We make small handling components and sell them through automation dealers to builders of assembly machines. Our range lacks a compact guided air cylinder that arrives ready to connect; please design one.

1. Double-acting, 12 mm bore, 20 mm stroke, with a tool face that does not turn.
2. Supply 1.5 to 10 bar, filtered and unoiled; proof pressure 15 bar. Used indoors, at times warm and damp. No lubrication in service.
3. At 6 bar: 68 N theoretical push, of which 48 N is usable while moving.
4. Payload 0.5 kg in any attitude, its centre of mass up to 20 mm ahead of the tool face. It may arrive at either end at 500 mm/s with 10 bar behind it, without an outside damper.
5. Torque about the stroke up to 0.1 N·m either way; total turning at the tool face no more than 0.5 degrees.
6. Speed set separately for each direction, at the cylinder, by screwdriver, from 50 to 500 mm/s.
7. Retracted length up to 80 mm. Body within 35 mm square; up to 55 mm in the direction in which the air connections stand out. Up to 200 g complete.
8. Mounts from behind on four M4 screws on an 18 mm square, with a 6 mm pilot 3 mm long.
9. Our tools need two M3 threads and two 3 mm dowel holes on a 14 mm circle, round a 6 mm pilot 2 mm long.
10. Air comes through 6 mm plastic tubes, released by hand, whose direction can be turned after mounting. The ports are M5, so that dealers can fit other connections.
11. A 24 V signal at full extension, through an M8 three-pin plug. Dealers' size 8 slot sensors must fit, and a sensor must be changeable while the cylinder stays mounted.
12. 5,000 a year, at a works cost of no more than 60 euros complete.

The machine guards the moving tool face.

# The design

**What the numbers ask for**

The bore gives 113 mm², so 6 bar pushes with 68 N and 10 bar with 113 N. A 6 mm rod leaves 85 mm² for the return, or 51 N at 6 bar. Force is not the hard part. The hard parts are the stop, the turning play and the four corners of a small square body.

At the stop, 0.5 kg of payload and about 30 g of slide arrive at 0.5 m/s: 0.53 × 0.5² / 2 = 0.066 J. The air keeps pushing meanwhile. Over 0.9 mm at 10 bar it adds 113 N × 0.9 mm = 0.10 J, so each end must absorb up to 0.17 J.

**Keeping the tool face from turning**

The smallest answer is a piston rod with flats in a matching bush. With 0.04 mm of running play at a 3 mm radius it turns 0.04/3 rad, or 0.76 degrees. That misses the half degree, and a flatted rod is hard to seal. Guide rods beside the body would be stiff, but a bush and its wall on each side of a 29 mm body take it past 35 mm.

So the guide rods go inside, through two diagonal corners of the 18 mm square, 12.7 mm from the axis. The same play is then 0.18 degrees. The torque puts 0.1 N·m / 25.5 mm = 3.9 N on each rod. Fully extended, a 4 mm rod free over 29 mm bends 0.014 mm under that. Play and bending both ways add up to 0.31 degrees.

The corners are already wanted by the cap screws and by the customer's M4 mounting screws. I let one screw do both jobs: a hollow M7 collar screw that holds the cap and carries an M4 thread inside. Six are made so. The other two, at the guide corners in front, are bored for a PTFE-lined bush instead. Strength does not ask for M7; the hole through it does. The guide bores lie outside the pressure space, so the guide rods need no seals.

**Body and slide**

A barrel with one closed end would save a cap, but it could not come from an extrusion, and milling three slots into every body works against the 60 euros. I take an open barrel between two caps, all in 6063. Extrusion then gives the three size 8 sensor slots and the port rib along the whole length, and the pieces are sawn and machined. The barrel is 29 mm square, the caps 28.5 mm.

The barrel's length is a sum: 20 mm of stroke, 8.4 mm of piston and disc, and at each end 1.3 mm of spigot and 1 mm of buffer. That makes 33 mm. With two 12.5 mm caps, a 4.5 mm gap and a 6 mm yoke, the cylinder is 68.5 mm long retracted.

The yoke is milled from 6061 plate, so that the seats of all three rods are cut in one set-up. The guide rods' seats are 6.4 mm for a 6 mm collar. Each rod can shift to line up with its bush before it is tightened. The 4.5 mm gap lets a thin 5 mm spanner reach the flats on the rods.

The slide runs in a bronze bush in the front cap and on an acetal ring at the back of the piston. Their centres are only 15.4 mm apart when extended. With the payload 20 mm ahead of the face, the ring carries 4.9 N × 56.4 / 15.4 = 18 N and the bush 23 N. Both come to about 1 MPa; wear at 0.5 m/s is still to be worked out. The piston's metal is 11.6 mm across and never touches the bore.

On the piston I prefer a nitrile seal with two slender lips to a squeezed O-ring. Friction comes straight off the 68 N, and the cylinder must still start at 1.5 bar. A ring magnet is glued on the piston's hub with 0.2 mm of room behind it, so neither the nut nor the stop loads it.

**Stopping in one millimetre**

An air cushion is the elegant choice. Held to the proof pressure, it brakes with 1.5 MPa × 85 mm² − 113 N = 14 N, and needs 4.7 mm at the front end to absorb 0.066 J. It also needs a seal and an adjusting screw in each cap. A polyurethane pad, 10 mm across and 3.6 mm thick, stands 1 mm proud and should do the job in 0.9 mm. The mean force is 0.17 J / 0.9 mm = 190 N. I estimate the peak at 470 N, still to be tested. The price is a soft end position, which shifts a little with pressure.

That peak also sizes the joints. Less the air's push, about 360 N pulls on the rod's M3 threads: 360 / 5.0 mm² = 72 MPa, about a third of annealed 303's yield. Preload and fatigue are not in that sum and must be added before release. Each M7 screw sees 470 / 4 = 118 N.

**Air connections within 55 mm**

Above the port face 25 mm are left. A straight valve with its tube leaving upward does not fit, since the tube must also bend. Throttles inside the caps would fit, but a dealer could not exchange them. So each M5 port takes a hollow brass stud with a zinc elbow that swivels round it. The tip stands 19.6 mm above the port face.

The valve throttles the exhaust, which keeps the piston between two cushions of air. Supply air lifts a nitrile lip and passes freely. Exhaust shuts that lip and must pass the needle. Choked air leaves the chamber at about 200 m/s through the opening, so the return at 0.5 m/s needs at least 113 × 0.5 / 200 = 0.28 mm². Ten turns open 0.95 mm². The stud's rim is rolled in over the needle, so pressure cannot throw it out.

In the socket an O-ring seals the tube and a stamped ring with six teeth holds it. A pressed brass sleeve keeps that ring in, and a blue polyamide ring spreads the teeth for release. Its stem has 0.25 mm of play in the sleeve, because polyamide swells in damp air.

**Signal**

A reed contact on a small potted board lies in the slot opposite the ports. It sits about 1.5 mm short of the magnet's final place. The cable runs back along the slot and leaves it over the rear cap. The yoke has matching slots, so the sensor slides in and out past it.

**Building and servicing it**

Bush, rod seal, O-rings and buffers go into the caps first. The greased piston and rod slide into the barrel, both caps go on, and the eight M7 screws are tightened with thread locker. The guide rods are hung loosely on the yoke and entered; all three yoke screws are tightened with the slide retracted. Valves and sensor come last. Bushes, O-rings, nut, small screws, magnet and plug are bought.

**Check against the brief**

1. Bore and stroke: 12 and 20 mm, met.
2. 10 bar working and 15 bar proof: to be tested, as are the grip on the tubes, starting at 1.5 bar and the release ring when damp. Greased for life. Against damp heat, rod seal and buffers need a polyether urethane, not yet specified.
3. 68 N: met. 48 N while moving: to be tested. It leaves 20 N for friction and exhaust pressure, and hard throttling will eat into that.
4. Payload at 500 mm/s: 0.17 J by calculation leaves 0.1 mm before metal meets metal; to be tested, also with a warm pad. The short bearing base is a weak spot: play alone lets the extended face drop about 0.2 mm if the guide rods do not help. The buyer must say whether that will do.
5. Turning: 0.31 degrees at full extension with nominal bushes. The bushes' tolerance comes on top; half a degree allows 0.08 mm of play, so rods and bushes must be toleranced to that, then tested.
6. Speed: by calculation the opening suffices for 500 mm/s; both ends of the range are to be tested.
7. Length 68.5 mm, body 29 × 30 mm, 49.6 mm over the valves with their needles fully open: met. Mass: estimated at 170 g, to be weighed.
8. Mounting: met, with M4 on an 18 mm square and a 6 mm bore 4 mm deep.
9. Tool face: holes met, on a 14 mm circle. Only 0.05 mm is left between a 2 mm pilot and the screw head behind it, so the bore's depth needs a tolerance that only adds.
10. Tubes and ports: met by layout, with two limits. The release rings reach 20.3 mm from ports 42 mm apart, so the elbows cannot face each other with tubes in. The rear port is 8 mm from the mounting face, so its elbow cannot turn backward if the machine's plate stands higher than the port. Both limits are still to be put to the buyer.
11. Plug and exchange in place: met by layout, as long as the tool leaves the yoke's slot free. The switching point is set on assembly, but the reed's range has yet to be worked out, and the slots compared with dealers' sensors.
12. Cost: not costed; piece prices, tooling and assembly time are needed. The extruded sections, one headed blank for all eight screws, the die-cast elbow and the bought bushes and O-rings serve it.

design.py (build123d, millimetres) builds the pieces and their assembly, and ends with product, the parts list, where each made piece names the folder of its shop programs. Its other words: bodies: what moves as one, the first standing still; joins: how the copies of a body hold; joints: a tree, each at 0 in the pose drawn; holds_by: the pair that keeps a setting, or hand, or load; lifted: off the floor for this move; flexible: thin and springy; stops: copies that meet at the end of a range; cables: drawn only; order: each copy with the way it comes from, and how far; show: about six seconds of the product at work; stands: false if it is held, hung or bolted down; mounted: what a wall, door or bench holds; set: formed after fitting; hosted: borne by the machine named in part_of; bends: pressed aside as the other moves; part_of: the larger machine; in_place: wound, tied or threaded where it sits; yearly: how many are made in a year; spec: the ratings, loads, sizes and flows of such a product; drives: what moves each axis; tools: tool points with their payload. Part 1 of 2:

FILE: design.py
"""Guided compact pneumatic cylinder, 12 mm bore, 20 mm stroke, with two one-way flow valves and a slot sensor."""

from math import cos, radians, sin, sqrt, tan

from build123d import *


# Profile. Barrel, caps and yoke have the bore along z and the ports toward +x.
BORE = 12
STROKE = 20
BARREL_W, CAP_W, YOKE_W = 29, 28.5, 28
CORNER = 9  # collar screws on an 18 mm square, the centres of the rounded corners
RIB_W, RIB_H = 9, 1
SLOT_SIDES = (90, 180, 270)
SLOT_FLOOR, SLOT_LIP = 9.7, 13.4  # T-slot for size 8 sensors, from the axis
SLOT_W, SLOT_MOUTH = 6.8, 5.6
PROFILE_R, PROFILE_CHAMFER = 0.3, 0.25
EDGE, LEAD = 0.3, 0.2
SEAL_RAMP, LIP_RAMP = 30, 20  # degrees, of the lead-ins that seals slide over
CORNERS = [(CORNER, CORNER), (-CORNER, CORNER), (-CORNER, -CORNER), (CORNER, -CORNER)]
GUIDE_CORNERS, FREE_CORNERS = CORNERS[0::2], CORNERS[1::2]
OPEN_CORNERS, CLOSED_CORNERS = FREE_CORNERS, GUIDE_CORNERS  # of the front cap, which faces the other way

# O-rings as (bore, cord)
CAP_RING, ROD_RING, STUD_RING, NEEDLE_RING, TUBE_RING = (14, 1), (3, 0.8), (5, 1), (2.2, 0.8), (5.5, 1.5)

# Piston, from its rear face. The guide ring is the slide's rear bearing; all metal stays 0.15 clear of the bore.
PISTON_D, PISTON_HOLE, PISTON_PLAY = 11.6, 3, 0.02
GUIDE_RING_PLAY, GUIDE_RING_L = 0.08, 1.7
MAGNET_D, MAGNET_HOLE, MAGNET_T, MAGNET_PLAY = 11.5, 8, 1.5, 0.2  # neither the nut nor a blow on the buffer loads the magnet
HUB_D, HUB_L = MAGNET_HOLE - 0.05, GUIDE_RING_L + MAGNET_PLAY + MAGNET_T
REAR_FLANGE_T, FRONT_FLANGE_T = 0.7, 1
SEAL_GROOVE_D, SEAL_GROOVE_W, SEAL_GROOVE_AT = 8.4, 2.2, HUB_L + REAR_FLANGE_T
PISTON_T = SEAL_GROOVE_AT + SEAL_GROOVE_W + FRONT_FLANGE_T
RING_POCKET_D, RING_POCKET_L, RING_POCKET_MOUTH = 4.3, 1.3, 4.8
DISC_D, DISC_HOLE, DISC_T = 11.4, 3.1, 1.1

# Buffers. Each stands in a pocket of its cap, backed all over, and meets the piston's core.
BUFFER_D, BUFFER_HOLE, BUFFER_T, BUFFER_PROUD = 10, 7, 3.6, 1
BUFFER_POCKET_D = 10.3
BEAD_D, BEAD_RAMP_L, BEAD_L, BEAD_GROOVE_D, BEAD_GROOVE_W = 11, 0.5, 0.9, 11.1, 1
BUFFER_NOTCH_W, BUFFER_NOTCH_H = 1.4, 0.4

# Caps, from the outer face at z = 0
CAP_L = 12.5
RELIEF_D, RELIEF_L, RELIEF_TIP = 9.5, 5.5, 6.6
HEAD_POCKET_D = 9.2  # for the heads in the front cap's two closed corners
CAP_HOLE_D = 7.4
PORT_AT, PORT_FACE = 8, CAP_W / 2 + RIB_H
PORT_D, PORT_PITCH, PORT_CORE, PORT_L, PORT_DRILL_L, PORT_MOUTH = 5, 0.8, 4.2, 7.6, 9, 5.4  # M5 air port
CENTRING_D, CENTRING_L = 6, 4  # 6 H9 for a mounting pilot
SPIGOT_D, SPIGOT_L = 11.95, 1.3
BUFFER_AT = CAP_L + SPIGOT_L + BUFFER_PROUD - BUFFER_T
CAP_GROOVE_D, CAP_GROOVE_W, CAP_GROOVE_L = 15.9, 1.5, 0.75  # in the face round the spigot; its outer wall holds the O-ring
PASSAGE_D, PASSAGE_AT = 2, 9
AIR_ROOM_D, AIR_ROOM_AT = 7, 7.9
ROD_BUSH_D, ROD_BUSH_L = 8, 4
ROD_BUSH_AT = AIR_ROOM_AT - ROD_BUSH_L
ROD_SEAL_D, ROD_SEAL_MOUTH = 10, 10.6  # an open seat, into which bush and seal are pushed straight
CATCH_D, CATCH_AT, CATCH_W = 11, 1, 0.5  # the groove for the rod seal's bead
BUSH_PRESS = 0.03

# Barrel
BARREL_L = STROKE + 2 * (SPIGOT_L + BUFFER_PROUD) + PISTON_T + DISC_T
BODY_L = BARREL_L + 2 * CAP_L
BARREL_CHAMFER = 0.2
BARREL_TAP_L, BORE_MOUTH = 9.5, 12.6

# Collar screws, from the underside of the head
COLLAR_HEAD_D, COLLAR_HEAD_CHAMFER = 9, 0.6
COLLAR_SOCKET, COLLAR_SOCKET_L, COLLAR_MOUTH = 6, 3.5, 7.1
COLLAR_D, COLLAR_PITCH, COLLAR_L, COLLAR_THREAD_L = 7, 1, 14.5, 9  # M7
COLLAR_CORE = COLLAR_D - COLLAR_PITCH
MOUNT_D, MOUNT_PITCH, MOUNT_CORE, MOUNT_L = 4, 0.7, 3.3, 8  # M4 for mounting the cylinder
COLLAR_BORE = 4.3
GUIDE_BUSH_D, GUIDE_BUSH_L = 5.5, 6

# Yoke and rods
YOKE_T, YOKE_GAP = 6, 4.5
YOKE_SLOT_FLOOR, YOKE_SLOT_LIP, YOKE_SLOT_W, YOKE_SLOT_R = 9.2, 13.5, 7.4, 1.05  # roomier, so that the sensor passes a cutter's corners
ROD_D, RUNNING_PLAY = 6, 0.04
GUIDE_D = 4  # behind a collar as thick as the piston rod
ROD_SEAT_L = 1
GUIDE_SEAT_D = 6.4  # a guide rod shifts 0.2 each way to line up with its bush
HEAD_BORE_D, HEAD_BORE_L = 6, 3.2
PILOT_BORE_L = 3.7  # 6 H9; over the button head it takes a tool's pilot 2 mm long
TOOL_CIRCLE, DOWEL_D = 14, 3  # two M3 threads and two 3 H8 dowel holes for the tool
TOOL_HOLES = [(TOOL_CIRCLE / 2 * cos(radians(a)), TOOL_CIRCLE / 2 * sin(radians(a))) for a in range(45, 360, 90)]
ROD_PLACES, ROD_SEATS, HEAD_BORES = [(0, 0), *GUIDE_CORNERS], [ROD_D, GUIDE_SEAT_D, GUIDE_SEAT_D], [PILOT_BORE_L, HEAD_BORE_L, HEAD_BORE_L]
ACCESS_D = 6  # passes the head of an M3 bolt that goes right through the hollow collar screws
M3, M3_PITCH, M3_CORE, M3_CLEAR = 3, 0.5, 2.5, 3.4
DISC_AT = BUFFER_AT + BUFFER_T
PISTON_AT = DISC_AT + DISC_T
ROD_AT = PISTON_AT + PISTON_T
YOKE_AT = BODY_L + YOKE_GAP
ROD_L = YOKE_AT + ROD_SEAT_L - ROD_AT
ROD_STUD_L, ROD_THREAD_L = 13.3, 6
ROD_END_D = 5.5  # smaller than the rod seal's lip
ROD_TAP_L, ROD_DRILL_L = 7.5, 9
ROD_FLATS, ROD_FLATS_L, ROD_FLATS_AT = 5, 2.5, 1.2  # for a 5 mm spanner; they run out in ramps for the rod seal
GUIDE_HEAD_L = 5
GUIDE_L, GUIDE_TAP_L, GUIDE_DRILL_L, GUIDE_FLATS_L = 41, 4, 4.75, 2  # thread and core hole end inside the collar

# Valve stud, from the port face at z = 0
WASHER_D, WASHER_T = 8, 0.8
STUD_TIP, UNDERCUT_D, UNDERCUT_AT = -5.4, 3.9, -0.9  # M5; the thread ends in an undercut, above which a short neck centres the gasket
STUD_D, STUD_NECK_D, STUD_GROOVE_W = 6.9, 5.4, 1.3
STUD_GROOVES, STUD_NECK = (1.5, 11.5), (3.2, 10.9)
CHECK_D, CHECK_AT, CHECK_W = 4.8, 4.6, 1.7
BACKING_D, BACKING_T = 6.5, 0.4  # carries the check seal against the exhaust
CROSS_D, CROSS_AT = 1.2, (3.9, 7.4)
BANJO_D = 8.9
STUD_COLLAR_AT, HEX_AT, HEX_TOP, HEX_AF, HEX_FACE_D, HEX_CHAMFER = 14.2, 15, 18.4, 8, 7.6, 0.5
DOME_D, DOME_TOP_D, DOME_HOLE, DOME_TOP = 5.6, 3.8, 2.8, 19.6
INLET_D, INLET_TO, SEAT_D, SEAT_AT = 2, 4.7, 1.5, 6.7
GLAND_D, GLAND_AT, GLAND_TOP = 3.6, 13.9, 19
GLAND_MOUTH = 4.1  # leads the needle's O-ring in, before the rim is rolled

# Needle, from where it meets its seat
NEEDLE_D, NEEDLE_PITCH, NEEDLE_TURNS, NEEDLE_OPEN = 3, 0.25, 10, 2.5
NEEDLE_CORE, NEEDLE_TAP_AT = NEEDLE_D - NEEDLE_PITCH, 8.1
NEEDLE_TIP_D, NEEDLE_TIP_L, NEEDLE_CONE_D, NEEDLE_STEM_D = 1, 2.6, 1.6, 2
NEEDLE_CONE_AT = NEEDLE_TIP_L * (NEEDLE_CONE_D - SEAT_D) / (SEAT_D - NEEDLE_TIP_D)
NEEDLE_THREAD = (2.2, 6.6)  # thread and head stay free until the cone has shut the widest seat
NEEDLE_HEAD_D, NEEDLE_HEAD_L, NEEDLE_GROOVE_D, NEEDLE_GROOVE_W = 3.54, 2, 2.3, 1
NEEDLE_HEAD_AT = GLAND_TOP - SEAT_AT - NEEDLE_TURNS * NEEDLE_PITCH - NEEDLE_HEAD_L
NEEDLE_GROOVE_AT = NEEDLE_HEAD_AT + (NEEDLE_HEAD_L - NEEDLE_GROOVE_W) / 2
NEEDLE_BOSS_D, NEEDLE_BOSS_L, NEEDLE_SLOT_W, NEEDLE_SLOT_L = 2.6, 0.8, 0.5, 0.7

# Elbow: banjo along z, socket along x, the origin where they cross
SOCKET_AT = 7.5
BANJO_L, BANJO_BORE, BANJO_BLEND = 13, 7, 1
BANJO_MOUTH = 7.7  # the stud enters here
GALLERY_D, GALLERY_W = 7.4, 2.2  # between two ramps; keeps the passage's edge off the seals as they slide in
SOCKET_D, SOCKET_FLATS, SOCKET_NECK_D, SOCKET_END_D = 12, 11.8, 8.4, 10.6
SOCKET_ROOT, SOCKET_FULL, SOCKET_TAPER, SOCKET_L = 4.8, 6.8, 16.2, 17.1
TUBE_BORE, TUBE_STOP = 6.2, 5  # for 6 mm tube
TUBE_SEAL_D, TUBE_SEAL_AT, TUBE_SEAL_W, TUBE_LIP_D = 8.4, 6.5, 2, 6.8
TEETH_ROOM_D, TEETH_ROOM_AT, GRIP_AT = 9, 9.1, 12.4
SLEEVE_RIM_D, SLEEVE_TOP, SLEEVE_R = 10.2, 17.9, 0.5
SLEEVE_D, SLEEVE_PRESS, SLEEVE_LEAD, SLEEVE_GAP = 9.8, 0.02, 0.1, 0.1
SLEEVE_BARB_D, SLEEVE_NECK_D, SLEEVE_RAMP, SLEEVE_NECK_AT = 9.9, 9.5, (2.2, 2.9), 3.1
SLEEVE_HOLE, SLEEVE_ROOM_D, SLEEVE_ROOM_L = 8, 8.8, 2
GRIP_D, GRIP_T, GRIP_HOLE, GRIP_TEETH = 9.7, 0.1, 5.8, 6
TOOTH_W, TOOTH_TIP_W, TOOTH_ROOT, TOOTH_R, TOOTH_ANGLE = 2.4, 0.9, 4.3, 0.4, 75
TOOTH_L, TOOTH_CURVE_R, TOOTH_TIP_ANGLE = 1, 2, 52  # the tip curves inward, so that it pushes the release ring back
RELEASE_D, RELEASE_T, RELEASE_TRAVEL, RELEASE_MOUTH = 11.5, 1.5, 0.9, 6.4
RELEASE_NOSE_D, RELEASE_RAMP_D, RELEASE_STEM_D = 6.8, 7.4, 7.75  # the stem slides freely in the sleeve, also warm and damp
RELEASE_NOSE_AT, RELEASE_RAMP_AT, RELEASE_STEM_AT = 11.2, 12.8, 13.5
TAB_W, TAB_GAP, TAB_END, TAB_ROOT, TAB_BARB_D = 2.2, 1, 13.6, 17.8, 8.6
SLEEVE_AT = GRIP_AT + GRIP_T
SLEEVE_L, SLEEVE_SHOULDER = SLEEVE_TOP - SLEEVE_AT, SOCKET_L + SLEEVE_GAP - SLEEVE_AT
TOOTH_MID_R, CURVE_MID_R = TOOTH_R + GRIP_T / 2, TOOTH_CURVE_R + GRIP_T / 2
TOOTH_CURVE_AT = TOOTH_ROOT - TOOTH_MID_R * sin(radians(TOOTH_ANGLE)) - TOOTH_L * cos(radians(TOOTH_ANGLE))
TOOTH_TIP_AT = TOOTH_CURVE_AT - CURVE_MID_R * (sin(radians(TOOTH_ANGLE)) - sin(radians(TOOTH_TIP_ANGLE)))
TOOTH_TIP_L = (TOOTH_TIP_AT - GRIP_HOLE / 2) / cos(radians(TOOTH_TIP_ANGLE))
TAB_BARB_AT = SLEEVE_AT + SLEEVE_ROOM_L
RELEASE_FLANGE_AT = SLEEVE_TOP + RELEASE_TRAVEL
RELEASE_TOP = RELEASE_FLANGE_AT + RELEASE_T

# Sensor: from its nose along x, its underside at z = 0
SENSOR_L, SENSOR_W, SENSOR_H, SENSOR_TOP_W, SENSOR_SHOULDER = 32, 6.4, 4.5, 5.3, 3
SENSOR_LIFT, SENSOR_AT = 0.3, 47.5  # set to switch just before the end of the stroke
SENSOR_SCREW_D, SENSOR_SCREW_HOLE, SENSOR_SCREW_L, SENSOR_SCREW_AT = 2, 2.2, 4, 2.7
INSERT_D, INSERT_L = 3, 3  # set from below, so that the screw draws it against its shoulder
POCKET_AT, POCKET_L, POCKET_W, PARTS_W, PARTS_TOP = 5.4, 24.8, 4.4, 3.5, 3.8
BOARD_L, BOARD_W, BOARD_T, BOARD_Z = 18, 4.2, 0.8, 0.4
BOARD_AT = POCKET_AT + 0.1
LED_AT, PIPE_D, PIPE_L, PIPE_HOLE = 10.7, 1.5, 1.6, 1.7
REED_AT, RESISTOR_AT, DIODE_AT = 5, LED_AT + 1.65, LED_AT + 3.25
BOARD_PARTS = [(REED_AT, 8.8, 3.6, 2), (LED_AT, 1.1, 2.6, 0.9), (RESISTOR_AT, 1.1, 2.6, 0.7), (DIODE_AT, 1.1, 2.6, 0.9)]  # place, length, width, height
WIRE_PADS, PAD_L, PAD_W = [(16.6, y) for y in (1.15, 0, -1.15)], 1.7, 0.9  # the cores are soldered flat on top; the underside stays smooth
CABLE_D, CABLE_HOLE, CABLE_MOUTH, CORE_D, CORE_PITCH, CABLE_Z, JACKET_END = 2.6, 2.7, 3.2, 0.6, 0.7, 2.1, 24.2
FERRULE_D, FERRULE_L = 3.2, 3  # crimped on the jacket; it bears on the pocket's end wall when the cable is pulled
FERRULE_AT = POCKET_AT + POCKET_L - FERRULE_L
PLUG_D, PLUG_L, PLUG_THREAD_D, PLUG_THREAD_AT = 9, 32, 8, 25

TIP = 23.6
HEX_ANGLES = (35, 20)
ELBOW_ANGLES = (1, 41)
FLATS_ANGLE = -45  # of the guide rods
TAB_ANGLES = (35, 15)  # of the release rings
AXIS_H = CORNER * (sin(radians(TIP)) + cos(radians(TIP))) + BARREL_W / 2 - CORNER

UP = (Align.CENTER, Align.CENTER, Align.MIN)
DOWN = (Align.CENTER, Align.CENTER, Align.MAX)


def half_section(points):
    """Half of a round piece's section, from (diameter, z) pairs."""
    with BuildSketch(Plane.XZ) as sketch:
        Polygon(*[(d / 2, z) for d, z in points], align=None)
    return sketch.sketch


def tube_section(outside, inside, start, end):
    return half_section([(inside, start), (outside, start), (outside, end), (inside, end)])


def blind_hole(d, mouth, depth, point=118):
    """Half section of a hole drilled downward from z = mouth."""
    tip = mouth - depth - d / 2 / tan(radians(point / 2))
    return half_section([(0, mouth), (d, mouth), (d, mouth - depth), (0, tip)])


def lead_in(d, z, size, way):
    """Half section of the chamfer at the mouth of a hole that runs from z the given way."""
    return half_section([(0, z), (d + 2 * size, z), (d, z + way * size), (0, z + way * size)])


def ramp_length(small, large, angle=SEAL_RAMP):
    """The length of a cone between two diameters."""
    return (large - small) / 2 / tan(radians(angle))


def seal_lead_in(d, mouth, z, way):
    """Half section of the ramp by which a seal enters a bore that runs from z the given way."""
    inner = z + way * ramp_length(d, mouth)
    return half_section([(0, z), (mouth, z), (d, inner), (0, inner)])


def profile(width, rib=True, floor=SLOT_FLOOR, lip=SLOT_LIP, slot_w=SLOT_W, slot_r=PROFILE_R):
    """A rounded square with three sensor slots and the port rib."""
    half = width / 2
    shoulder = lip - (slot_w - SLOT_MOUTH) / 2
    slot = [(floor, slot_w / 2), (shoulder, slot_w / 2), (lip, SLOT_MOUTH / 2), (half + 1, SLOT_MOUTH / 2)]
    with BuildSketch() as sketch:
        RectangleRounded(width, width, half - CORNER)
        if rib:
            Polygon((half, -RIB_W / 2 - RIB_H), (half + RIB_H, -RIB_W / 2), (half + RIB_H, RIB_W / 2), (half, RIB_W / 2 + RIB_H), align=None)
        for side in SLOT_SIDES:
            Polygon(*[(x, -y) for x, y in slot], *reversed(slot), align=None, rotation=side, mode=Mode.SUBTRACT)
        edges = [v for v in sketch.vertices() if min(abs(v.X), abs(v.Y)) < CORNER - 1]
        outer = [v for v in edges if max(abs(v.X), abs(v.Y)) > shoulder + 0.1]
        fillet(outer, PROFILE_R)
        fillet([v for v in sketch.vertices() if max(abs(v.X), abs(v.Y)) < shoulder + 0.1], slot_r)
    return sketch.sketch


def yoke_profile():
    return profile(YOKE_W, False, YOKE_SLOT_FLOOR, YOKE_SLOT_LIP, YOKE_SLOT_W, YOKE_SLOT_R)


def cap_face(corners):
    """A cap's outer face: the profile less the room for the screws' heads, open toward these corners."""
    side, far = RELIEF_D / 2 / sqrt(2), CAP_W
    tip = RELIEF_TIP + 2 * side
    mouth = [(CORNER + side, CORNER - side), (tip, RELIEF_TIP), (far, RELIEF_TIP), (far, far), (RELIEF_TIP, far), (RELIEF_TIP, tip), (CORNER - side, CORNER + side)]
    with BuildSketch() as sketch:
        add(profile(CAP_W))
        for corner in corners:
            with Locations(corner):
                Circle(RELIEF_D / 2, mode=Mode.SUBTRACT)
            Polygon(*mouth, align=None, rotation=90 * CORNERS.index(corner), mode=Mode.SUBTRACT)
    return sketch.sketch


def make_barrel():
    with BuildPart() as barrel:
        extrude(profile(BARREL_W), BARREL_L)
        chamfer(barrel.faces().filter_by(Axis.Z).edges(), BARREL_CHAMFER)
        Cylinder(BORE / 2, BARREL_L, align=UP, mode=Mode.SUBTRACT)
        for z, way in ((0, 1), (BARREL_L, -1)):
            revolve(seal_lead_in(BORE, BORE_MOUTH, z, way), Axis.Z, mode=Mode.SUBTRACT)
        with Locations(*CORNERS):
            Cylinder(COLLAR_CORE / 2, BARREL_L, align=UP, mode=Mode.SUBTRACT)
        for end in (Plane.XY.offset(BARREL_L), -Plane.XY):
            with Locations(end):
                with Locations(*CORNERS):
                    CounterSinkHole(COLLAR_D / 2, COLLAR_D / 2 + EDGE, BARREL_TAP_L, 90)
    return barrel.part


def cap_blank(open_corners):
    """What both caps share: spigot, O-ring groove, the buffer's pocket, air room, screw holes, port and air passage."""
    end = CAP_L + SPIGOT_L
    with BuildPart() as cap:
        extrude(cap_face(open_corners), RELIEF_L)
        chamfer(cap.faces().sort_by(Axis.Z)[0].edges(), PROFILE_CHAMFER)
        extrude(Plane.XY.offset(RELIEF_L) * profile(CAP_W), CAP_L - RELIEF_L)
        revolve(half_section([(0, CAP_L), (SPIGOT_D, CAP_L), (SPIGOT_D, end - LEAD), (SPIGOT_D - 2 * LEAD, end), (0, end)]), Axis.Z)
        revolve(tube_section(CAP_GROOVE_D, CAP_GROOVE_D - 2 * CAP_GROOVE_W, CAP_L - CAP_GROOVE_L, CAP_L), Axis.Z, mode=Mode.SUBTRACT)
        with Locations(*CORNERS):
            Cylinder(CAP_HOLE_D / 2, CAP_L, align=UP, mode=Mode.SUBTRACT)
        with Locations((0, 0, end)):
            CounterSinkHole(BUFFER_POCKET_D / 2, BUFFER_POCKET_D / 2 + EDGE, end - BUFFER_AT, 90)
            Cylinder(AIR_ROOM_D / 2, end - AIR_ROOM_AT, align=DOWN, mode=Mode.SUBTRACT)
        with Locations((0, 0, BUFFER_AT)):
            Cylinder(BEAD_GROOVE_D / 2, BEAD_GROOVE_W, align=UP, mode=Mode.SUBTRACT)
        with Locations(Plane((PORT_FACE, 0, PORT_AT), z_dir=(1, 0, 0))):
            Cylinder(PORT_CORE / 2, PORT_DRILL_L, align=DOWN, mode=Mode.SUBTRACT)
            CounterSinkHole(PORT_D / 2, PORT_MOUTH / 2, PORT_L, 90)
        with Locations(Plane((0, 0, PASSAGE_AT), z_dir=(1, 0, 0))):
            Cylinder(PASSAGE_D / 2, PORT_FACE, align=UP, mode=Mode.SUBTRACT)
    return cap.part


def make_rear_cap():
    with BuildPart() as cap:
        add(cap_blank(CORNERS))
        with Locations(-Plane.XY):
            CounterSinkHole(CENTRING_D / 2, CENTRING_D / 2 + EDGE, CENTRING_L, 90)
    return cap.part


SEAL_SEAT = [
    (ROD_SEAL_MOUTH, 0), (ROD_SEAL_D, ramp_length(ROD_SEAL_D, ROD_SEAL_MOUTH)), (ROD_SEAL_D, ROD_BUSH_AT),
    (ROD_BUSH_D + 2 * EDGE, ROD_BUSH_AT), (ROD_BUSH_D, ROD_BUSH_AT + EDGE), (ROD_BUSH_D, AIR_ROOM_AT)]
CATCH_END = CATCH_AT + CATCH_W + ramp_length(ROD_SEAL_D, CATCH_D)


def make_front_cap():
    with BuildPart() as cap:
        add(cap_blank(OPEN_CORNERS))
        with Locations(*CLOSED_CORNERS):
            Cylinder(HEAD_POCKET_D / 2, RELIEF_L, align=UP, mode=Mode.SUBTRACT)
        revolve(half_section([(0, 0), *SEAL_SEAT, (0, AIR_ROOM_AT)]), Axis.Z, mode=Mode.SUBTRACT)
        revolve(half_section([(0, CATCH_AT), (CATCH_D, CATCH_AT), (CATCH_D, CATCH_AT + CATCH_W), (ROD_SEAL_D, CATCH_END), (0, CATCH_END)]), Axis.Z, mode=Mode.SUBTRACT)
    return cap.part


def twelve_point():
    """The collar screws' socket: two hexagons, 30 degrees apart."""
    with BuildSketch() as sketch:
        for angle in (0, 30):
            RegularPolygon(COLLAR_SOCKET / 2, 6, major_radius=False, rotation=angle)
    return sketch.sketch


def collar_blank():
    with BuildPart() as screw:
        Cylinder(COLLAR_HEAD_D / 2, RELIEF_L, align=UP)
        chamfer(screw.edges().sort_by(Axis.Z)[-1], COLLAR_HEAD_CHAMFER)
        Cylinder(COLLAR_D / 2, COLLAR_L, align=DOWN)
        chamfer(screw.edges().sort_by(Axis.Z)[0], COLLAR_PITCH * 0.6)
        extrude(Plane.XY.offset(RELIEF_L) * twelve_point(), -COLLAR_SOCKET_L, mode=Mode.SUBTRACT)
        revolve(lead_in(COLLAR_SOCKET, RELIEF_L, (COLLAR_MOUTH - COLLAR_SOCKET) / 2, -1), Axis.Z, mode=Mode.SUBTRACT)
    return screw.part


def make_collar_screw():
    floor = RELIEF_L - COLLAR_SOCKET_L
    with BuildPart() as screw:
        add(collar_blank())
        with Locations((0, 0, floor)):
            CounterSinkHole(MOUNT_D / 2, MOUNT_D / 2 + EDGE, MOUNT_L + 1, 90)
        revolve(half_section([(0, -COLLAR_L), (COLLAR_BORE, -COLLAR_L), (COLLAR_BORE, floor - MOUNT_L), (0, floor - MOUNT_L + COLLAR_BORE * 0.3)]), Axis.Z, mode=Mode.SUBTRACT)
    return screw.part


def make_guide_screw():
    floor = RELIEF_L - COLLAR_SOCKET_L
    with BuildPart() as screw:
        add(collar_blank())
        with Locations((0, 0, floor)):
            CounterSinkHole(GUIDE_BUSH_D / 2, GUIDE_BUSH_D / 2 + EDGE, GUIDE_BUSH_L, 90)
            Hole(COLLAR_BORE / 2, floor + COLLAR_L)
    return screw.part


def make_piston_rod():
    """The shoulder for the piston is at z = 0."""
    d, flats_end = ROD_D - RUNNING_PLAY, ROD_L - ROD_FLATS_AT - ROD_FLATS_L
    with BuildPart() as rod:
        revolve(half_section([(0, 0), (d, 0), (d, ROD_L - ramp_length(ROD_END_D, d)), (ROD_END_D, ROD_L), (0, ROD_L)]), Axis.Z)
        Cylinder((M3 - PISTON_PLAY) / 2, ROD_STUD_L, align=DOWN)
        chamfer(rod.edges().sort_by(Axis.Z)[0], EDGE)
        revolve(blind_hole(M3_CORE, ROD_L, ROD_DRILL_L), Axis.Z, mode=Mode.SUBTRACT)
        with Locations((0, 0, ROD_L)):
            CounterSinkHole(M3 / 2, M3 / 2 + EDGE, ROD_TAP_L, 90)
        with BuildSketch(Plane.XZ):
            Polygon((ROD_D / 2, ROD_L - ROD_FLATS_AT), (ROD_FLATS / 2, ROD_L - ROD_FLATS_AT), (ROD_FLATS / 2, flats_end), (ROD_D / 2, flats_end - ramp_length(ROD_FLATS, ROD_D)), align=None)
            mirror(about=Plane.YZ)
        extrude(amount=ROD_D / 2, both=True, mode=Mode.SUBTRACT)
    return rod.part


def make_guide_rod():
    """The face that seats in the yoke is at z = 0."""
    with BuildPart() as rod:
        Cylinder((ROD_D - RUNNING_PLAY) / 2, GUIDE_HEAD_L, align=DOWN)
        Cylinder((GUIDE_D - RUNNING_PLAY) / 2, GUIDE_L, align=DOWN)
        ends = rod.edges().filter_by(GeomType.CIRCLE).sort_by(Axis.Z)
        chamfer([ends[0], ends[-1]], EDGE)
        revolve(blind_hole(M3_CORE, 0, GUIDE_DRILL_L), Axis.Z, mode=Mode.SUBTRACT)
        CounterSinkHole(M3 / 2, M3 / 2 + EDGE, GUIDE_TAP_L, 90)
        with Locations(*[(side * (ROD_FLATS + 1) / 2, 0, -GUIDE_HEAD_L) for side in (1, -1)]):
            Box(1, ROD_D, GUIDE_FLATS_L, align=UP, mode=Mode.SUBTRACT)
    return rod.part


def make_yoke():
    with BuildPart() as yoke:
        extrude(yoke_profile(), YOKE_T)
        chamfer(yoke.faces().sort_by(Axis.Z)[-1].edges(), PROFILE_CHAMFER)
        with Locations(Plane.XY.offset(YOKE_T)):
            for place, depth in zip(ROD_PLACES, HEAD_BORES):
                with Locations(place):
                    CounterSinkHole(HEAD_BORE_D / 2, HEAD_BORE_D / 2 + EDGE, depth, 90)
                    Hole(M3_CLEAR / 2, YOKE_T)
            with Locations(*FREE_CORNERS):
                CounterSinkHole(ACCESS_D / 2, ACCESS_D / 2 + EDGE, YOKE_T, 90)
            with Locations(*TOOL_HOLES[0::2]):
                CounterSinkHole(DOWEL_D / 2, DOWEL_D / 2 + EDGE, YOKE_T, 90)
            with Locations(*TOOL_HOLES[1::2]):
                CounterSinkHole(M3 / 2, M3 / 2 + EDGE, YOKE_T, 90)
        for place, d in zip(ROD_PLACES, ROD_SEATS):
            with Locations(place):
                Cylinder(d / 2, ROD_SEAT_L, align=UP, mode=Mode.SUBTRACT)
                Cone(d / 2 + LEAD, d / 2, LEAD, align=UP, mode=Mode.SUBTRACT)
    return yoke.part


def make_piston():
    """The hub carries the magnet and the guide ring."""
    with BuildPart() as piston:
        revolve(tube_section(PISTON_D, 0, HUB_L, PISTON_T), Axis.Z)
        Cylinder(HUB_D / 2, HUB_L, align=UP)
        chamfer(piston.edges().filter_by(GeomType.CIRCLE).filter_by(lambda e: e.radius > HUB_D / 2 + 1 or e.arc_center.Z < 1), LEAD)
        revolve(tube_section(BORE, SEAL_GROOVE_D, SEAL_GROOVE_AT, SEAL_GROOVE_AT + SEAL_GROOVE_W), Axis.Z, mode=Mode.SUBTRACT)
        with Locations((0, 0, PISTON_T)):
            CounterBoreHole(PISTON_HOLE / 2, RING_POCKET_D / 2, RING_POCKET_L, PISTON_T)
        revolve(seal_lead_in(RING_POCKET_D, RING_POCKET_MOUTH, PISTON_T, -1), Axis.Z, mode=Mode.SUBTRACT)
    return piston.part


def make_piston_disc():
    with BuildPart() as disc:
        revolve(tube_section(DISC_D, DISC_HOLE, 0, DISC_T), Axis.Z)
    return disc.part


def make_guide_ring():
    with BuildPart() as ring:
        Cylinder((BORE - GUIDE_RING_PLAY) / 2, GUIDE_RING_L, align=UP)
        chamfer(ring.edges().filter_by(GeomType.CIRCLE), LEAD)
        Cylinder(MAGNET_HOLE / 2, GUIDE_RING_L, align=UP, mode=Mode.SUBTRACT)
    return ring.part


# Lip seals as (diameter, z), drawn free, so that their lips stand into what they seal on
PISTON_SEAL_HALF = [(8.3, 1), (10.2, 1), (10.4, 0.45), (11, 0.45), (11.8, 0.9), (12.3, 0.9), (12.3, 0.8), (11.5, 0.25)]
PISTON_SEAL = PISTON_SEAL_HALF + [(d, -z) for d, z in reversed(PISTON_SEAL_HALF)]
ROD_SEAL_LIPS = [(6.2, 1.3), (5.7, 0.2), (6.4, 0.2), (7.4, 1.3), (8.6, 1.3), (9.5, 0.2), (10.3, 0.2), (9.9, 1.3)]
ROD_SEAL_BEAD = [(9.9, 1.6), (10.9, 2.4), (10.9, ROD_BUSH_AT - CATCH_AT), (9.9, ROD_BUSH_AT - CATCH_AT)]
ROD_SEAL_WIPER = [(9.9, 3.8), (8, 3.8), (7.6, 3.2), (7, 3.2), (6.4, 3.8), (5.8, 3.8), (6.3, 3)]
CHECK_SEAL = [(4.6, 0.1), (5.6, 0.1), (5.8, 0.7), (6.1, 0.7), (6.7, 0.1), (7.2, 0.1), (7.2, 0.2), (6.4, 1.1), (6.4, 1.6), (4.6, 1.6)]


def make_piston_seal():
    """Two slender lips of nitrile, 70 Shore A, press on the bore with about 2 N until the air spreads them."""
    with BuildPart() as seal:
        revolve(half_section(PISTON_SEAL), Axis.Z)
    return seal.part


def make_rod_seal():
    """The sealing lips face the piston at z = 0, the wiper faces out. The bead snaps into the cap and holds 15 bar."""
    with BuildPart() as seal:
        revolve(half_section(ROD_SEAL_LIPS + ROD_SEAL_BEAD + ROD_SEAL_WIPER), Axis.Z)
    return seal.part


def make_check_seal():
    """Nitrile, 60 Shore A. Supply air lifts the thin lip from 0.3 bar; exhaust presses it against the elbow."""
    with BuildPart() as seal:
        revolve(half_section(CHECK_SEAL), Axis.Z)
    return seal.part


def make_buffer():
    """The bead snaps into the cap. The notches let air reach the whole piston while it rests on the pad."""
    with BuildPart() as buffer:
        revolve(tube_section(BUFFER_D, BUFFER_HOLE, 0, BUFFER_T), Axis.Z)
        revolve(half_section([(BUFFER_D, 0), (BEAD_D, BEAD_RAMP_L), (BEAD_D, BEAD_L), (BUFFER_D, BEAD_L)]), Axis.Z)
        with Locations((0, 0, BUFFER_T)):
            for angle in (0, 90):
                Box(BORE, BUFFER_NOTCH_W, BUFFER_NOTCH_H, rotation=(0, 0, angle), align=DOWN, mode=Mode.SUBTRACT)
    return buffer.part


STUD_OUTLINE = [(PORT_D - 1, STUD_TIP), (PORT_D, STUD_TIP + 0.5), (PORT_D, WASHER_T), (STUD_D - 2 * LEAD, WASHER_T), (STUD_D, WASHER_T + LEAD), (STUD_D, STUD_COLLAR_AT), (BANJO_D, STUD_COLLAR_AT)]


def stud_body():
    """The valve stud up to the top of its hexagon."""
    with BuildPart() as stud:
        revolve(half_section([(0, STUD_TIP), *STUD_OUTLINE, (BANJO_D, HEX_TOP - HEX_CHAMFER), (HEX_FACE_D, HEX_TOP), (0, HEX_TOP)]), Axis.Z)
        for z in STUD_GROOVES:
            revolve(tube_section(BANJO_D, STUD_NECK_D, z, z + STUD_GROOVE_W), Axis.Z, mode=Mode.SUBTRACT)
        revolve(tube_section(BANJO_D, UNDERCUT_D, UNDERCUT_AT, UNDERCUT_AT + STUD_GROOVE_W), Axis.Z, mode=Mode.SUBTRACT)
        revolve(tube_section(BANJO_D, STUD_NECK_D, *STUD_NECK), Axis.Z, mode=Mode.SUBTRACT)
        revolve(tube_section(BACKING_D, 0, CHECK_AT + CHECK_W, CHECK_AT + CHECK_W + BACKING_T), Axis.Z)
        revolve(tube_section(BANJO_D, CHECK_D, CHECK_AT, CHECK_AT + CHECK_W), Axis.Z, mode=Mode.SUBTRACT)
        with BuildSketch(Plane.XY.offset(HEX_AT)):
            Circle(BANJO_D)
            RegularPolygon(HEX_AF / 2, 6, major_radius=False, mode=Mode.SUBTRACT)
        extrude(amount=HEX_TOP - HEX_AT, mode=Mode.SUBTRACT)
        revolve(half_section([
            (0, STUD_TIP), (INLET_D, STUD_TIP), (INLET_D, INLET_TO), (SEAT_D, INLET_TO + 0.15), (SEAT_D, SEAT_AT), (NEEDLE_CORE, SEAT_AT), (NEEDLE_CORE, NEEDLE_TAP_AT),
            (NEEDLE_D, NEEDLE_TAP_AT), (NEEDLE_D, GLAND_AT), (GLAND_D, GLAND_AT), (GLAND_D, HEX_TOP), (0, HEX_TOP)]), Axis.Z, mode=Mode.SUBTRACT)
        with Locations(*[(0, 0, z) for z in CROSS_AT]):
            Cylinder(CROSS_D / 2, BANJO_D, rotation=(90, 0, 0), mode=Mode.SUBTRACT)
    return stud.part


def make_valve_stud():
    """Its rim is rolled in over the needle, which can then not be screwed out."""
    with BuildPart() as stud:
        add(stud_body())
        with BuildSketch(Plane.XZ):
            with BuildLine():
                rim = Polyline((DOME_TOP_D / 2, DOME_TOP), (DOME_HOLE / 2, DOME_TOP), (DOME_HOLE / 2, GLAND_TOP), (GLAND_D / 2, GLAND_TOP), (GLAND_D / 2, HEX_TOP), (DOME_D / 2, HEX_TOP))
                RadiusArc(rim @ 0, rim @ 1, 2)
            make_face()
        revolve(axis=Axis.Z)
    return stud.part


NEEDLE_OUTLINE = [
    (NEEDLE_TIP_D, -NEEDLE_TIP_L), (NEEDLE_CONE_D, NEEDLE_CONE_AT), (NEEDLE_STEM_D, NEEDLE_CONE_AT + LEAD), (NEEDLE_STEM_D, NEEDLE_THREAD[0]),
    (NEEDLE_D - 2 * LEAD, NEEDLE_THREAD[0]), (NEEDLE_D, NEEDLE_THREAD[0] + LEAD), (NEEDLE_D, NEEDLE_HEAD_AT), (NEEDLE_HEAD_D, NEEDLE_HEAD_AT)]


def make_needle():
    """The cone shuts on the seat's edge, and lets about 4 l/min more exhaust by with each turn."""
    top = NEEDLE_HEAD_AT + NEEDLE_HEAD_L
    with BuildPart() as needle:
        revolve(half_section([(0, -NEEDLE_TIP_L), *NEEDLE_OUTLINE, (NEEDLE_HEAD_D, top), (0, top)]), Axis.Z)
        revolve(tube_section(NEEDLE_BOSS_D, 0, top, top + NEEDLE_BOSS_L), Axis.Z)
        revolve(tube_section(GLAND_D, NEEDLE_GROOVE_D, NEEDLE_THREAD[1], NEEDLE_HEAD_AT), Axis.Z, mode=Mode.SUBTRACT)
        revolve(tube_section(GLAND_D, NEEDLE_GROOVE_D, NEEDLE_GROOVE_AT, NEEDLE_GROOVE_AT + NEEDLE_GROOVE_W), Axis.Z, mode=Mode.SUBTRACT)
        with Locations((0, 0, top + NEEDLE_BOSS_L)):
            Box(GLAND_D, NEEDLE_SLOT_W, NEEDLE_SLOT_L, align=DOWN, mode=Mode.SUBTRACT)
    return needle.part


def elbow_outside():
    with BuildPart() as elbow:
        with BuildSketch():
            with BuildLine():
                end = Polyline((SOCKET_FULL, SOCKET_D / 2), (SOCKET_TAPER, SOCKET_D / 2), (SOCKET_L, SOCKET_END_D / 2), (SOCKET_L, 0), (0, 0), (0, SOCKET_NECK_D / 2), (SOCKET_ROOT, SOCKET_NECK_D / 2))
                TangentArc(end @ 0, end @ 1, tangent=(-1, 0))
            make_face()
        revolve(axis=Axis.X)
        Box(2 * SOCKET_L + 2, SOCKET_D + 2, SOCKET_FLATS, mode=Mode.INTERSECT)
        Cylinder(BANJO_D / 2, BANJO_L)
        fillet(elbow.edges().filter_by(GeomType.BSPLINE).filter_by(lambda e: e.bounding_box().max.X < SOCKET_ROOT), BANJO_BLEND)
    return elbow.part


GALLERY_END = GALLERY_W / 2 + ramp_length(BANJO_BORE, GALLERY_D, LIP_RAMP)
BANJO_INSIDE = [
    (BANJO_MOUTH, BANJO_L / 2), (BANJO_BORE, BANJO_L / 2 - ramp_length(BANJO_BORE, BANJO_MOUTH, LIP_RAMP)),
    (BANJO_BORE, GALLERY_END), (GALLERY_D, GALLERY_W / 2), (GALLERY_D, -GALLERY_W / 2), (BANJO_BORE, -GALLERY_END),
    (BANJO_BORE, EDGE - BANJO_L / 2), (BANJO_BORE + 2 * EDGE * tan(radians(LIP_RAMP)), -BANJO_L / 2)]


def make_elbow():
    with BuildPart() as elbow:
        add(elbow_outside())
        revolve(half_section([(0, BANJO_L / 2), *BANJO_INSIDE, (0, -BANJO_L / 2)]), Axis.Z, mode=Mode.SUBTRACT)
        with Locations(Plane.YZ.offset(SOCKET_L)):
            CounterSinkHole(SLEEVE_D / 2, SLEEVE_D / 2 + SLEEVE_LEAD, SOCKET_L - GRIP_AT, 90)
            for d, floor in ((TEETH_ROOM_D, TEETH_ROOM_AT), (TUBE_LIP_D, TUBE_SEAL_AT), (TUBE_BORE, TUBE_STOP), (PASSAGE_D, 0)):
                Cylinder(d / 2, SOCKET_L - floor, align=DOWN, mode=Mode.SUBTRACT)
        with Locations(Plane.YZ.offset(TUBE_SEAL_AT)):
            Cylinder(TUBE_SEAL_D / 2, TUBE_SEAL_W, align=UP, mode=Mode.SUBTRACT)
    return elbow.part


SLEEVE_OUTLINE = [
    (SLEEVE_D + SLEEVE_PRESS, LEAD), (SLEEVE_D + SLEEVE_PRESS, SLEEVE_RAMP[0]), (SLEEVE_BARB_D, SLEEVE_RAMP[1]), (SLEEVE_BARB_D, SLEEVE_SHOULDER), (SLEEVE_RIM_D, SLEEVE_SHOULDER)]


def make_sleeve():
    """Pressed home onto the grip ring's rim; the zinc closes behind its barb."""
    with BuildPart() as sleeve:
        revolve(half_section([(0, 0), (SLEEVE_D + SLEEVE_PRESS - 2 * LEAD, 0), *SLEEVE_OUTLINE, (SLEEVE_RIM_D, SLEEVE_L), (0, SLEEVE_L)]), Axis.Z)
        revolve(tube_section(SOCKET_D, SLEEVE_NECK_D, SLEEVE_NECK_AT, SLEEVE_SHOULDER), Axis.Z, mode=Mode.SUBTRACT)
        fillet(sleeve.edges().sort_by(Axis.Z)[-1], SLEEVE_R)
        with Locations(-Plane.XY):
            CounterBoreHole(SLEEVE_HOLE / 2, SLEEVE_ROOM_D / 2, SLEEVE_ROOM_L, SLEEVE_L)
    return sleeve.part


def make_grip_ring():
    """The teeth lean toward the tube's end and bite when it is pulled. They are long and tapered, so that they spring back."""
    with BuildPart() as tooth:
        with BuildSketch(Plane.XZ):
            with BuildLine():
                root = Line((TEETH_ROOM_D / 2 + GRIP_T, GRIP_T / 2), (TOOTH_ROOT, GRIP_T / 2))
                bend = JernArc(root @ 1, root % 1, TOOTH_MID_R, TOOTH_ANGLE)
            trace(line_width=GRIP_T)
        extrude(amount=TOOTH_W / 2, both=True)
        knee, along = Plane.XZ.from_local_coords(bend @ 1), Plane.XZ.from_local_coords(bend % 1)
        with BuildSketch(Plane(knee, x_dir=along, z_dir=along.cross(Vector(0, 1, 0)))):
            Polygon((0, -TOOTH_W / 2), (TOOTH_L, -TOOTH_TIP_W / 2), (TOOTH_L, TOOTH_TIP_W / 2), (0, TOOTH_W / 2), align=None)
        extrude(amount=GRIP_T / 2, both=True)
        with BuildSketch(Plane.XZ):
            with BuildLine():
                curve = JernArc(bend @ 1 + (bend % 1) * TOOTH_L, bend % 1, CURVE_MID_R, TOOTH_TIP_ANGLE - TOOTH_ANGLE)
                PolarLine(curve @ 1, TOOTH_TIP_L, direction=curve % 1)
            trace(line_width=GRIP_T)
        extrude(amount=TOOTH_TIP_W / 2, both=True)
    with BuildPart() as ring:
        revolve(tube_section(GRIP_D, TEETH_ROOM_D, 0, GRIP_T), Axis.Z)
        with PolarLocations(0, GRIP_TEETH):
            add(tooth.part)
    return ring.part


RELEASE_BORE = [(RELEASE_MOUTH, RELEASE_TOP), (TUBE_BORE, RELEASE_NOSE_AT)]


def make_release_ring():
    """Two barbed tabs snap into the sleeve; pushed in, the closed nose spreads the teeth to 6.4 mm. z is counted from the banjo's axis."""
    with BuildPart() as barbs:
        revolve(half_section([(RELEASE_RAMP_D, TAB_END), (RELEASE_STEM_D, TAB_END), (TAB_BARB_D, TAB_BARB_AT - LEAD), (TAB_BARB_D, TAB_BARB_AT), (RELEASE_RAMP_D, TAB_BARB_AT)]), Axis.Z)
        Box(TAB_W, RELEASE_D, RELEASE_TOP, align=UP, mode=Mode.INTERSECT)
    with BuildPart() as ring:
        revolve(half_section([
            *RELEASE_BORE, (RELEASE_NOSE_D, RELEASE_NOSE_AT), (RELEASE_RAMP_D, RELEASE_RAMP_AT), (RELEASE_STEM_D, RELEASE_STEM_AT),
            (RELEASE_STEM_D, RELEASE_FLANGE_AT), (RELEASE_D, RELEASE_FLANGE_AT), (RELEASE_D, RELEASE_TOP - 0.2)]), Axis.Z)
        fillet(ring.edges().filter_by(GeomType.CIRCLE).filter_by(lambda e: e.arc_center.Z > RELEASE_TOP - 0.5), EDGE)
        fillet(ring.edges().filter_by(GeomType.CIRCLE).filter_by(lambda e: abs(e.arc_center.Z - RELEASE_FLANGE_AT) < 0.1 and e.radius > RELEASE_MOUTH / 2), LEAD)
        with BuildSketch(Plane.XZ):
            with Locations((0, TAB_ROOT)):
                Rectangle(TAB_W + 2 * TAB_GAP, TAB_ROOT - TAB_END + TAB_GAP, align=(Align.CENTER, Align.MAX))
                Rectangle(TAB_W, TAB_ROOT - TAB_END, align=(Align.CENTER, Align.MAX), mode=Mode.SUBTRACT)
        extrude(amount=RELEASE_D / 2, both=True, mode=Mode.SUBTRACT)
        add(barbs.part)
    return ring.part


def pocket_outline(width):
    with BuildSketch() as sketch:
        with Locations((POCKET_AT + POCKET_L / 2, 0)):
            RectangleRounded(POCKET_L, width, EDGE)
    return sketch.sketch


def sensor_pocket():
    """Room for the board, and above its ledges for the parts on it."""
    with BuildPart() as pocket:
        extrude(pocket_outline(PARTS_W), PARTS_TOP)
        fillet(pocket.faces().sort_by(Axis.Z)[-1].edges(), LEAD)
        extrude(pocket_outline(POCKET_W), BOARD_Z + BOARD_T)
    return pocket.part


def make_sensor_housing():
    neck = SENSOR_SHOULDER + (SENSOR_W - SENSOR_TOP_W) / 2
    side = [(SENSOR_W / 2 + 0.05, 0), (SENSOR_W / 2, SENSOR_SHOULDER), (SENSOR_TOP_W / 2, neck), (SENSOR_TOP_W / 2 - 0.05, SENSOR_H)]
    with BuildPart() as housing:
        with BuildSketch(Plane.YZ):
            Polygon(*side, *[(-y, z) for y, z in reversed(side)], align=None)
        extrude(amount=SENSOR_L)
        with BuildSketch(Plane.XZ):
            Trapezoid(SENSOR_L, SENSOR_H, 88, align=Align.MIN)
        extrude(amount=SENSOR_W, both=True, mode=Mode.INTERSECT)
        add(sensor_pocket(), mode=Mode.SUBTRACT)
        with Locations((SENSOR_SCREW_AT, 0)):
            Cylinder(SENSOR_SCREW_HOLE / 2, SENSOR_H, align=UP, mode=Mode.SUBTRACT)
            Cylinder(INSERT_D / 2, INSERT_L, align=UP, mode=Mode.SUBTRACT)
        with Locations((BOARD_AT + LED_AT, 0)):
            Cylinder(PIPE_HOLE / 2, SENSOR_H, align=UP, mode=Mode.SUBTRACT)
        with Locations(Plane((SENSOR_L, 0, CABLE_Z), z_dir=(1, 0, 0))):
            CounterSinkHole(CABLE_HOLE / 2, CABLE_MOUTH / 2, SENSOR_L - POCKET_AT - POCKET_L, 2 * LIP_RAMP)
    return housing.part


def make_sensor_board():
    with BuildPart() as board:
        Box(BOARD_L, BOARD_W, BOARD_T, align=(Align.MIN, Align.CENTER, Align.MIN))
    return board.part


def core_way(x, y):
    """A core of the cable, from its pad to the jacket."""
    return (BOARD_AT + x, y, BOARD_Z + BOARD_T + CORE_D / 2), (JACKET_END, y / WIRE_PADS[0][1] * CORE_PITCH, CABLE_Z)


def make_potting():
    """The resin fills the pocket round board, parts, cores, jacket and ferrule."""
    with BuildPart() as resin:
        add(sensor_pocket())
        with Locations((BOARD_AT, 0, BOARD_Z)):
            add(make_sensor_board(), mode=Mode.SUBTRACT)
        for x, *size in BOARD_PARTS:
            with Locations((BOARD_AT + x, 0, BOARD_Z + BOARD_T)):
                Box(*size, align=UP, mode=Mode.SUBTRACT)
        with Locations((BOARD_AT + LED_AT, 0, SENSOR_H)):
            add(make_light_pipe(), mode=Mode.SUBTRACT)
        for pad in WIRE_PADS:
            start, end = map(Vector, core_way(*pad))
            with Locations(Plane((start + end) / 2, z_dir=end - start)):
                Cylinder(CORE_D / 2, (end - start).length + CORE_D, mode=Mode.SUBTRACT)
        for d, x in ((CABLE_D, JACKET_END), (FERRULE_D, FERRULE_AT)):
            with Locations(Plane((x, 0, CABLE_Z), z_dir=(1, 0, 0))):
                Cylinder(d / 2, SENSOR_L - x, align=UP, mode=Mode.SUBTRACT)
    return resin.part


def make_light_pipe():
    with BuildPart() as pipe:
        Cylinder(PIPE_D / 2, PIPE_L, align=DOWN)
    return pipe.part


def make_plug():
    # M8 plug with three pins to IEC 61076-2-104, the cable entering at z = 0
    with BuildPart() as plug:
        revolve(half_section([(0, 0), (4.5, 0), (6, 7), (PLUG_D, 9), (PLUG_D, 18), (7, 18), (7, 18.5), (PLUG_D, 18.5), (PLUG_D, PLUG_THREAD_AT), (0, PLUG_THREAD_AT)]), Axis.Z)
        revolve(tube_section(PLUG_THREAD_D, 5.6, PLUG_THREAD_AT, PLUG_L), Axis.Z)
        with Locations(*[(x, y, PLUG_THREAD_AT) for x, y in ((1.7, 0), (0, 1.7), (-1.7, 0))]):
            Cylinder(0.5, 6, align=UP)
    return plug.part


def make_ring(outside, inside, length):
    """A bush, gasket, ferrule or ring magnet."""
    with BuildPart() as ring:
        revolve(tube_section(outside, inside, 0, length), Axis.Z)
    return ring.part


def make_o_ring(bore, cord):
    with BuildPart() as ring:
        Torus((bore + cord) / 2, cord / 2)
    return ring.part


def make_socket_screw(length):
    """ISO 4762 M3."""
    with BuildPart() as screw:
        Cylinder(5.5 / 2, M3, align=UP)
        Cylinder(M3 / 2, length, align=DOWN)
        ends = screw.edges().filter_by(GeomType.CIRCLE).sort_by(Axis.Z)
        chamfer([ends[0], ends[-1]], EDGE)
        with BuildSketch(Plane.XY.offset(M3)):
            RegularPolygon(2.5 / 2, 6, major_radius=False)
        extrude(amount=-1.65, mode=Mode.SUBTRACT)
    return screw.part


def make_button_screw(length):
    """ISO 7380 M3."""
    with BuildPart() as screw:
        with BuildSketch(Plane.XZ):
            with BuildLine():
                head = Polyline((2.3 / 2, 1.65), (0, 1.65), (0, 0), (5.7 / 2, 0), (5.7 / 2, 0.25))
                RadiusArc(head @ 0, head @ 1, 3.2)
            make_face()
        revolve(axis=Axis.Z)
        Cylinder(M3 / 2, length, align=DOWN)
        chamfer(screw.edges().sort_by(Axis.Z)[0], EDGE)
        with BuildSketch(Plane.XY.offset(1.65)):
            RegularPolygon(2 / 2, 6, major_radius=False)
        extrude(amount=-1.1, mode=Mode.SUBTRACT)
    return screw.part

def make_nut():
    """ISO 10511 M3, locked by its nylon ring."""
    with BuildPart() as nut:
        with BuildSketch():
            RegularPolygon(5.5 / 2, 6, major_radius=False)
        extrude(amount=2.4)
        revolve(half_section([(M3, 0), (5.4, 0), (6.4, EDGE), (6.4, 2.4 - EDGE), (5.4, 2.4), (M3, 2.4)]), Axis.Z, mode=Mode.INTERSECT)
        revolve(half_section([(M3, 2.4), (5.2, 2.4), (5.2, 3.6), (4.4, 4), (M3, 4)]), Axis.Z)
    return nut.part


def make_insert():
    """Knurled brass heat-set insert, M2."""
    with BuildPart() as insert:
        revolve(tube_section(INSERT_D, SENSOR_SCREW_D, -INSERT_L, 0), Axis.Z)
    return insert.part


def make_set_screw():
    """ISO 4026 M2."""
    with BuildPart() as screw:
        Cylinder(SENSOR_SCREW_D / 2, SENSOR_SCREW_L, align=DOWN)
        chamfer(screw.edges().sort_by(Axis.Z)[0], EDGE)
        with BuildSketch():
            RegularPolygon(0.9 / 2, 6, major_radius=False)
        extrude(amount=-1.5, mode=Mode.SUBTRACT)
    return screw.part


# Places. The cylinder's z runs from the rear face toward the yoke, a port's outward, a socket's toward its tube.
FLIP = Rot(180, 0, 0)
CYLINDER = Location(Plane((BODY_L / 2, 0, AXIS_H), x_dir=(0, -cos(radians(TIP)), -sin(radians(TIP))), z_dir=(-1, 0, 0)))
CAPS = [CYLINDER, CYLINDER * Pos(0, 0, BODY_L) * FLIP]
REAR_SEATS = [CYLINDER * Pos(x, y, RELIEF_L) * FLIP for x, y in CORNERS]
FRONT_SEATS = [CYLINDER * Pos(x, y, BODY_L - RELIEF_L) for x, y in FREE_CORNERS]
GUIDE_SEATS = [CYLINDER * Pos(x, y, BODY_L - RELIEF_L) for x, y in GUIDE_CORNERS]
YOKE = CYLINDER * Pos(0, 0, YOKE_AT)
PORTS = [CYLINDER * Location(Plane((PORT_FACE, 0, z), x_dir=(0, 1, 0), z_dir=(1, 0, 0))) for z in (PORT_AT, BODY_L - PORT_AT)]
STUDS = [port * Rot(0, 0, angle) for port, angle in zip(PORTS, HEX_ANGLES)]
NEEDLES = [port * Pos(0, 0, SEAT_AT + NEEDLE_OPEN * NEEDLE_PITCH) for port in PORTS]
ELBOWS = [port * Pos(0, 0, SOCKET_AT) * Rot(0, 0, -angle) for port, angle in zip(PORTS, ELBOW_ANGLES)]
SOCKETS = [elbow * Rot(0, 90, 0) for elbow in ELBOWS]
SENSOR = CYLINDER * Location(Plane((-SLOT_FLOOR - SENSOR_LIFT, 0, SENSOR_AT), x_dir=(0, 0, -1), z_dir=(-1, 0, 0)))
BOARD = SENSOR * Pos(BOARD_AT, 0, BOARD_Z)
PLUG = Pos(-16, 22, PLUG_D / 2) * Rot(0, 90, 0)

if __name__ == "__main__":
    collar_screw, guide_screw, guide_rod, buffer = make_collar_screw(), make_guide_screw(), make_guide_rod(), make_buffer()
    stud, needle, elbow, check_seal = make_valve_stud(), make_needle(), make_elbow(), make_check_seal()
    sleeve, grip_ring, release_ring = make_sleeve(), make_grip_ring(), make_release_ring()
    assembly = Compound(children=[
        CYLINDER * Pos(0, 0, CAP_L) * make_barrel(),  # Barrel-1
        CAPS[0] * make_rear_cap(),  # Rear cap-1
        CAPS[1] * make_front_cap(),  # Front cap-1
        *[seat * collar_screw for seat in REAR_SEATS + FRONT_SEATS],  # Collar screw
        *[seat * guide_screw for seat in GUIDE_SEATS],  # Guide screw
        *[seat * Pos(0, 0, RELIEF_L - COLLAR_SOCKET_L - GUIDE_BUSH_L) * make_ring(GUIDE_BUSH_D + BUSH_PRESS, GUIDE_D, GUIDE_BUSH_L) for seat in GUIDE_SEATS],  # Guide bush
        *[cap * Pos(0, 0, CAP_L - CAP_GROOVE_L / 2) * make_o_ring(*CAP_RING) for cap in CAPS],  # Cap O-ring
        *[cap * Pos(0, 0, BUFFER_AT) * buffer for cap in CAPS],  # Buffer
        CAPS[1] * Pos(0, 0, ROD_BUSH_AT) * make_ring(ROD_BUSH_D + BUSH_PRESS, ROD_D, ROD_BUSH_L),  # Rod bush-1
        CAPS[1] * Pos(0, 0, ROD_BUSH_AT) * FLIP * make_rod_seal(),  # Rod seal-1
        CYLINDER * Pos(0, 0, ROD_AT) * make_piston_rod(),  # Piston rod-1
        CYLINDER * Pos(0, 0, ROD_AT - RING_POCKET_L + ROD_RING[1] / 2 + 0.05) * make_o_ring(*ROD_RING),  # Rod O-ring-1
        CYLINDER * Pos(0, 0, PISTON_AT) * make_piston(),  # Piston-1
        CYLINDER * Pos(0, 0, PISTON_AT + SEAL_GROOVE_AT + SEAL_GROOVE_W / 2) * make_piston_seal(),  # Piston seal-1
        CYLINDER * Pos(0, 0, PISTON_AT + HUB_L - MAGNET_T) * make_ring(MAGNET_D, MAGNET_HOLE, MAGNET_T),  # Ring magnet-1
        CYLINDER * Pos(0, 0, PISTON_AT) * make_guide_ring(),  # Guide ring-1
        CYLINDER * Pos(0, 0, DISC_AT) * make_piston_disc(),  # Piston disc-1
        CYLINDER * Pos(0, 0, DISC_AT) * FLIP * make_nut(),  # Piston nut-1
        YOKE * make_yoke(),  # Yoke-1
        *[YOKE * Pos(x, y, ROD_SEAT_L) * Rot(0, 0, FLATS_ANGLE) * guide_rod for x, y in GUIDE_CORNERS],  # Guide rod
        YOKE * Pos(0, 0, YOKE_T - PILOT_BORE_L) * make_button_screw(6),  # Rod screw-1
        *[YOKE * Pos(x, y, YOKE_T - HEAD_BORE_L) * make_socket_screw(5) for x, y in GUIDE_CORNERS],  # Yoke screw
        *[port * make_ring(WASHER_D, PORT_D + 0.1, WASHER_T) for port in PORTS],  # Port washer
        *[place * stud for place in STUDS],  # Valve stud
        *[port * Pos(0, 0, z + STUD_GROOVE_W / 2) * make_o_ring(*STUD_RING) for port in PORTS for z in STUD_GROOVES],  # Stud O-ring
        *[port * Pos(0, 0, CHECK_AT) * check_seal for port in PORTS],  # Check seal
        *[place * needle for place in NEEDLES],  # Needle
        *[place * Pos(0, 0, NEEDLE_HEAD_AT + NEEDLE_HEAD_L / 2) * make_o_ring(*NEEDLE_RING) for place in NEEDLES],  # Needle O-ring
        *[place * elbow for place in ELBOWS],  # Elbow
        *[socket * Pos(0, 0, TUBE_SEAL_AT + TUBE_SEAL_W / 2) * make_o_ring(*TUBE_RING) for socket in SOCKETS],  # Tube seal
        *[socket * Pos(0, 0, GRIP_AT) * grip_ring for socket in SOCKETS],  # Grip ring
        *[socket * Pos(0, 0, SLEEVE_AT) * sleeve for socket in SOCKETS],  # Sleeve
        *[socket * Rot(0, 0, angle) * release_ring for socket, angle in zip(SOCKETS, TAB_ANGLES)],  # Release ring
        SENSOR * make_sensor_housing(),  # Sensor housing-1
        SENSOR * Pos(SENSOR_SCREW_AT, 0, 0) * FLIP * make_insert(),  # Sensor insert-1
        BOARD * make_sensor_board(),  # Sensor board-1
        SENSOR * Pos(FERRULE_AT, 0, CABLE_Z) * Rot(0, 90, 0) * make_ring(FERRULE_D, CABLE_D, FERRULE_L),  # Cable ferrule-1
        SENSOR * make_potting(),  # Potting-1
        SENSOR * Pos(BOARD_AT + LED_AT, 0, SENSOR_H) * make_light_pipe(),  # Light pipe-1
        SENSOR * Pos(SENSOR_SCREW_AT, 0, SENSOR_SCREW_L - SENSOR_LIFT) * make_set_screw(),  # Sensor screw-1
        PLUG * make_plug(),  # Plug-1
    ])


def point(place, x=0, y=0, z=0):
    return list((place * Pos(x, y, z)).position)


def way(place, x=0, y=0, z=0):
    return list((place * Pos(x, y, z)).position - place.position)


def thread(male, d, pitch, start, end):
    return {"male": male, "d": d, "pitch": pitch, "from": list(start), "to": list(end)}


def put(names, direction=None, travel=None):
    step = {"put": names.split(", ")}
    return {**step, "from": direction, "travel": travel} if direction else step
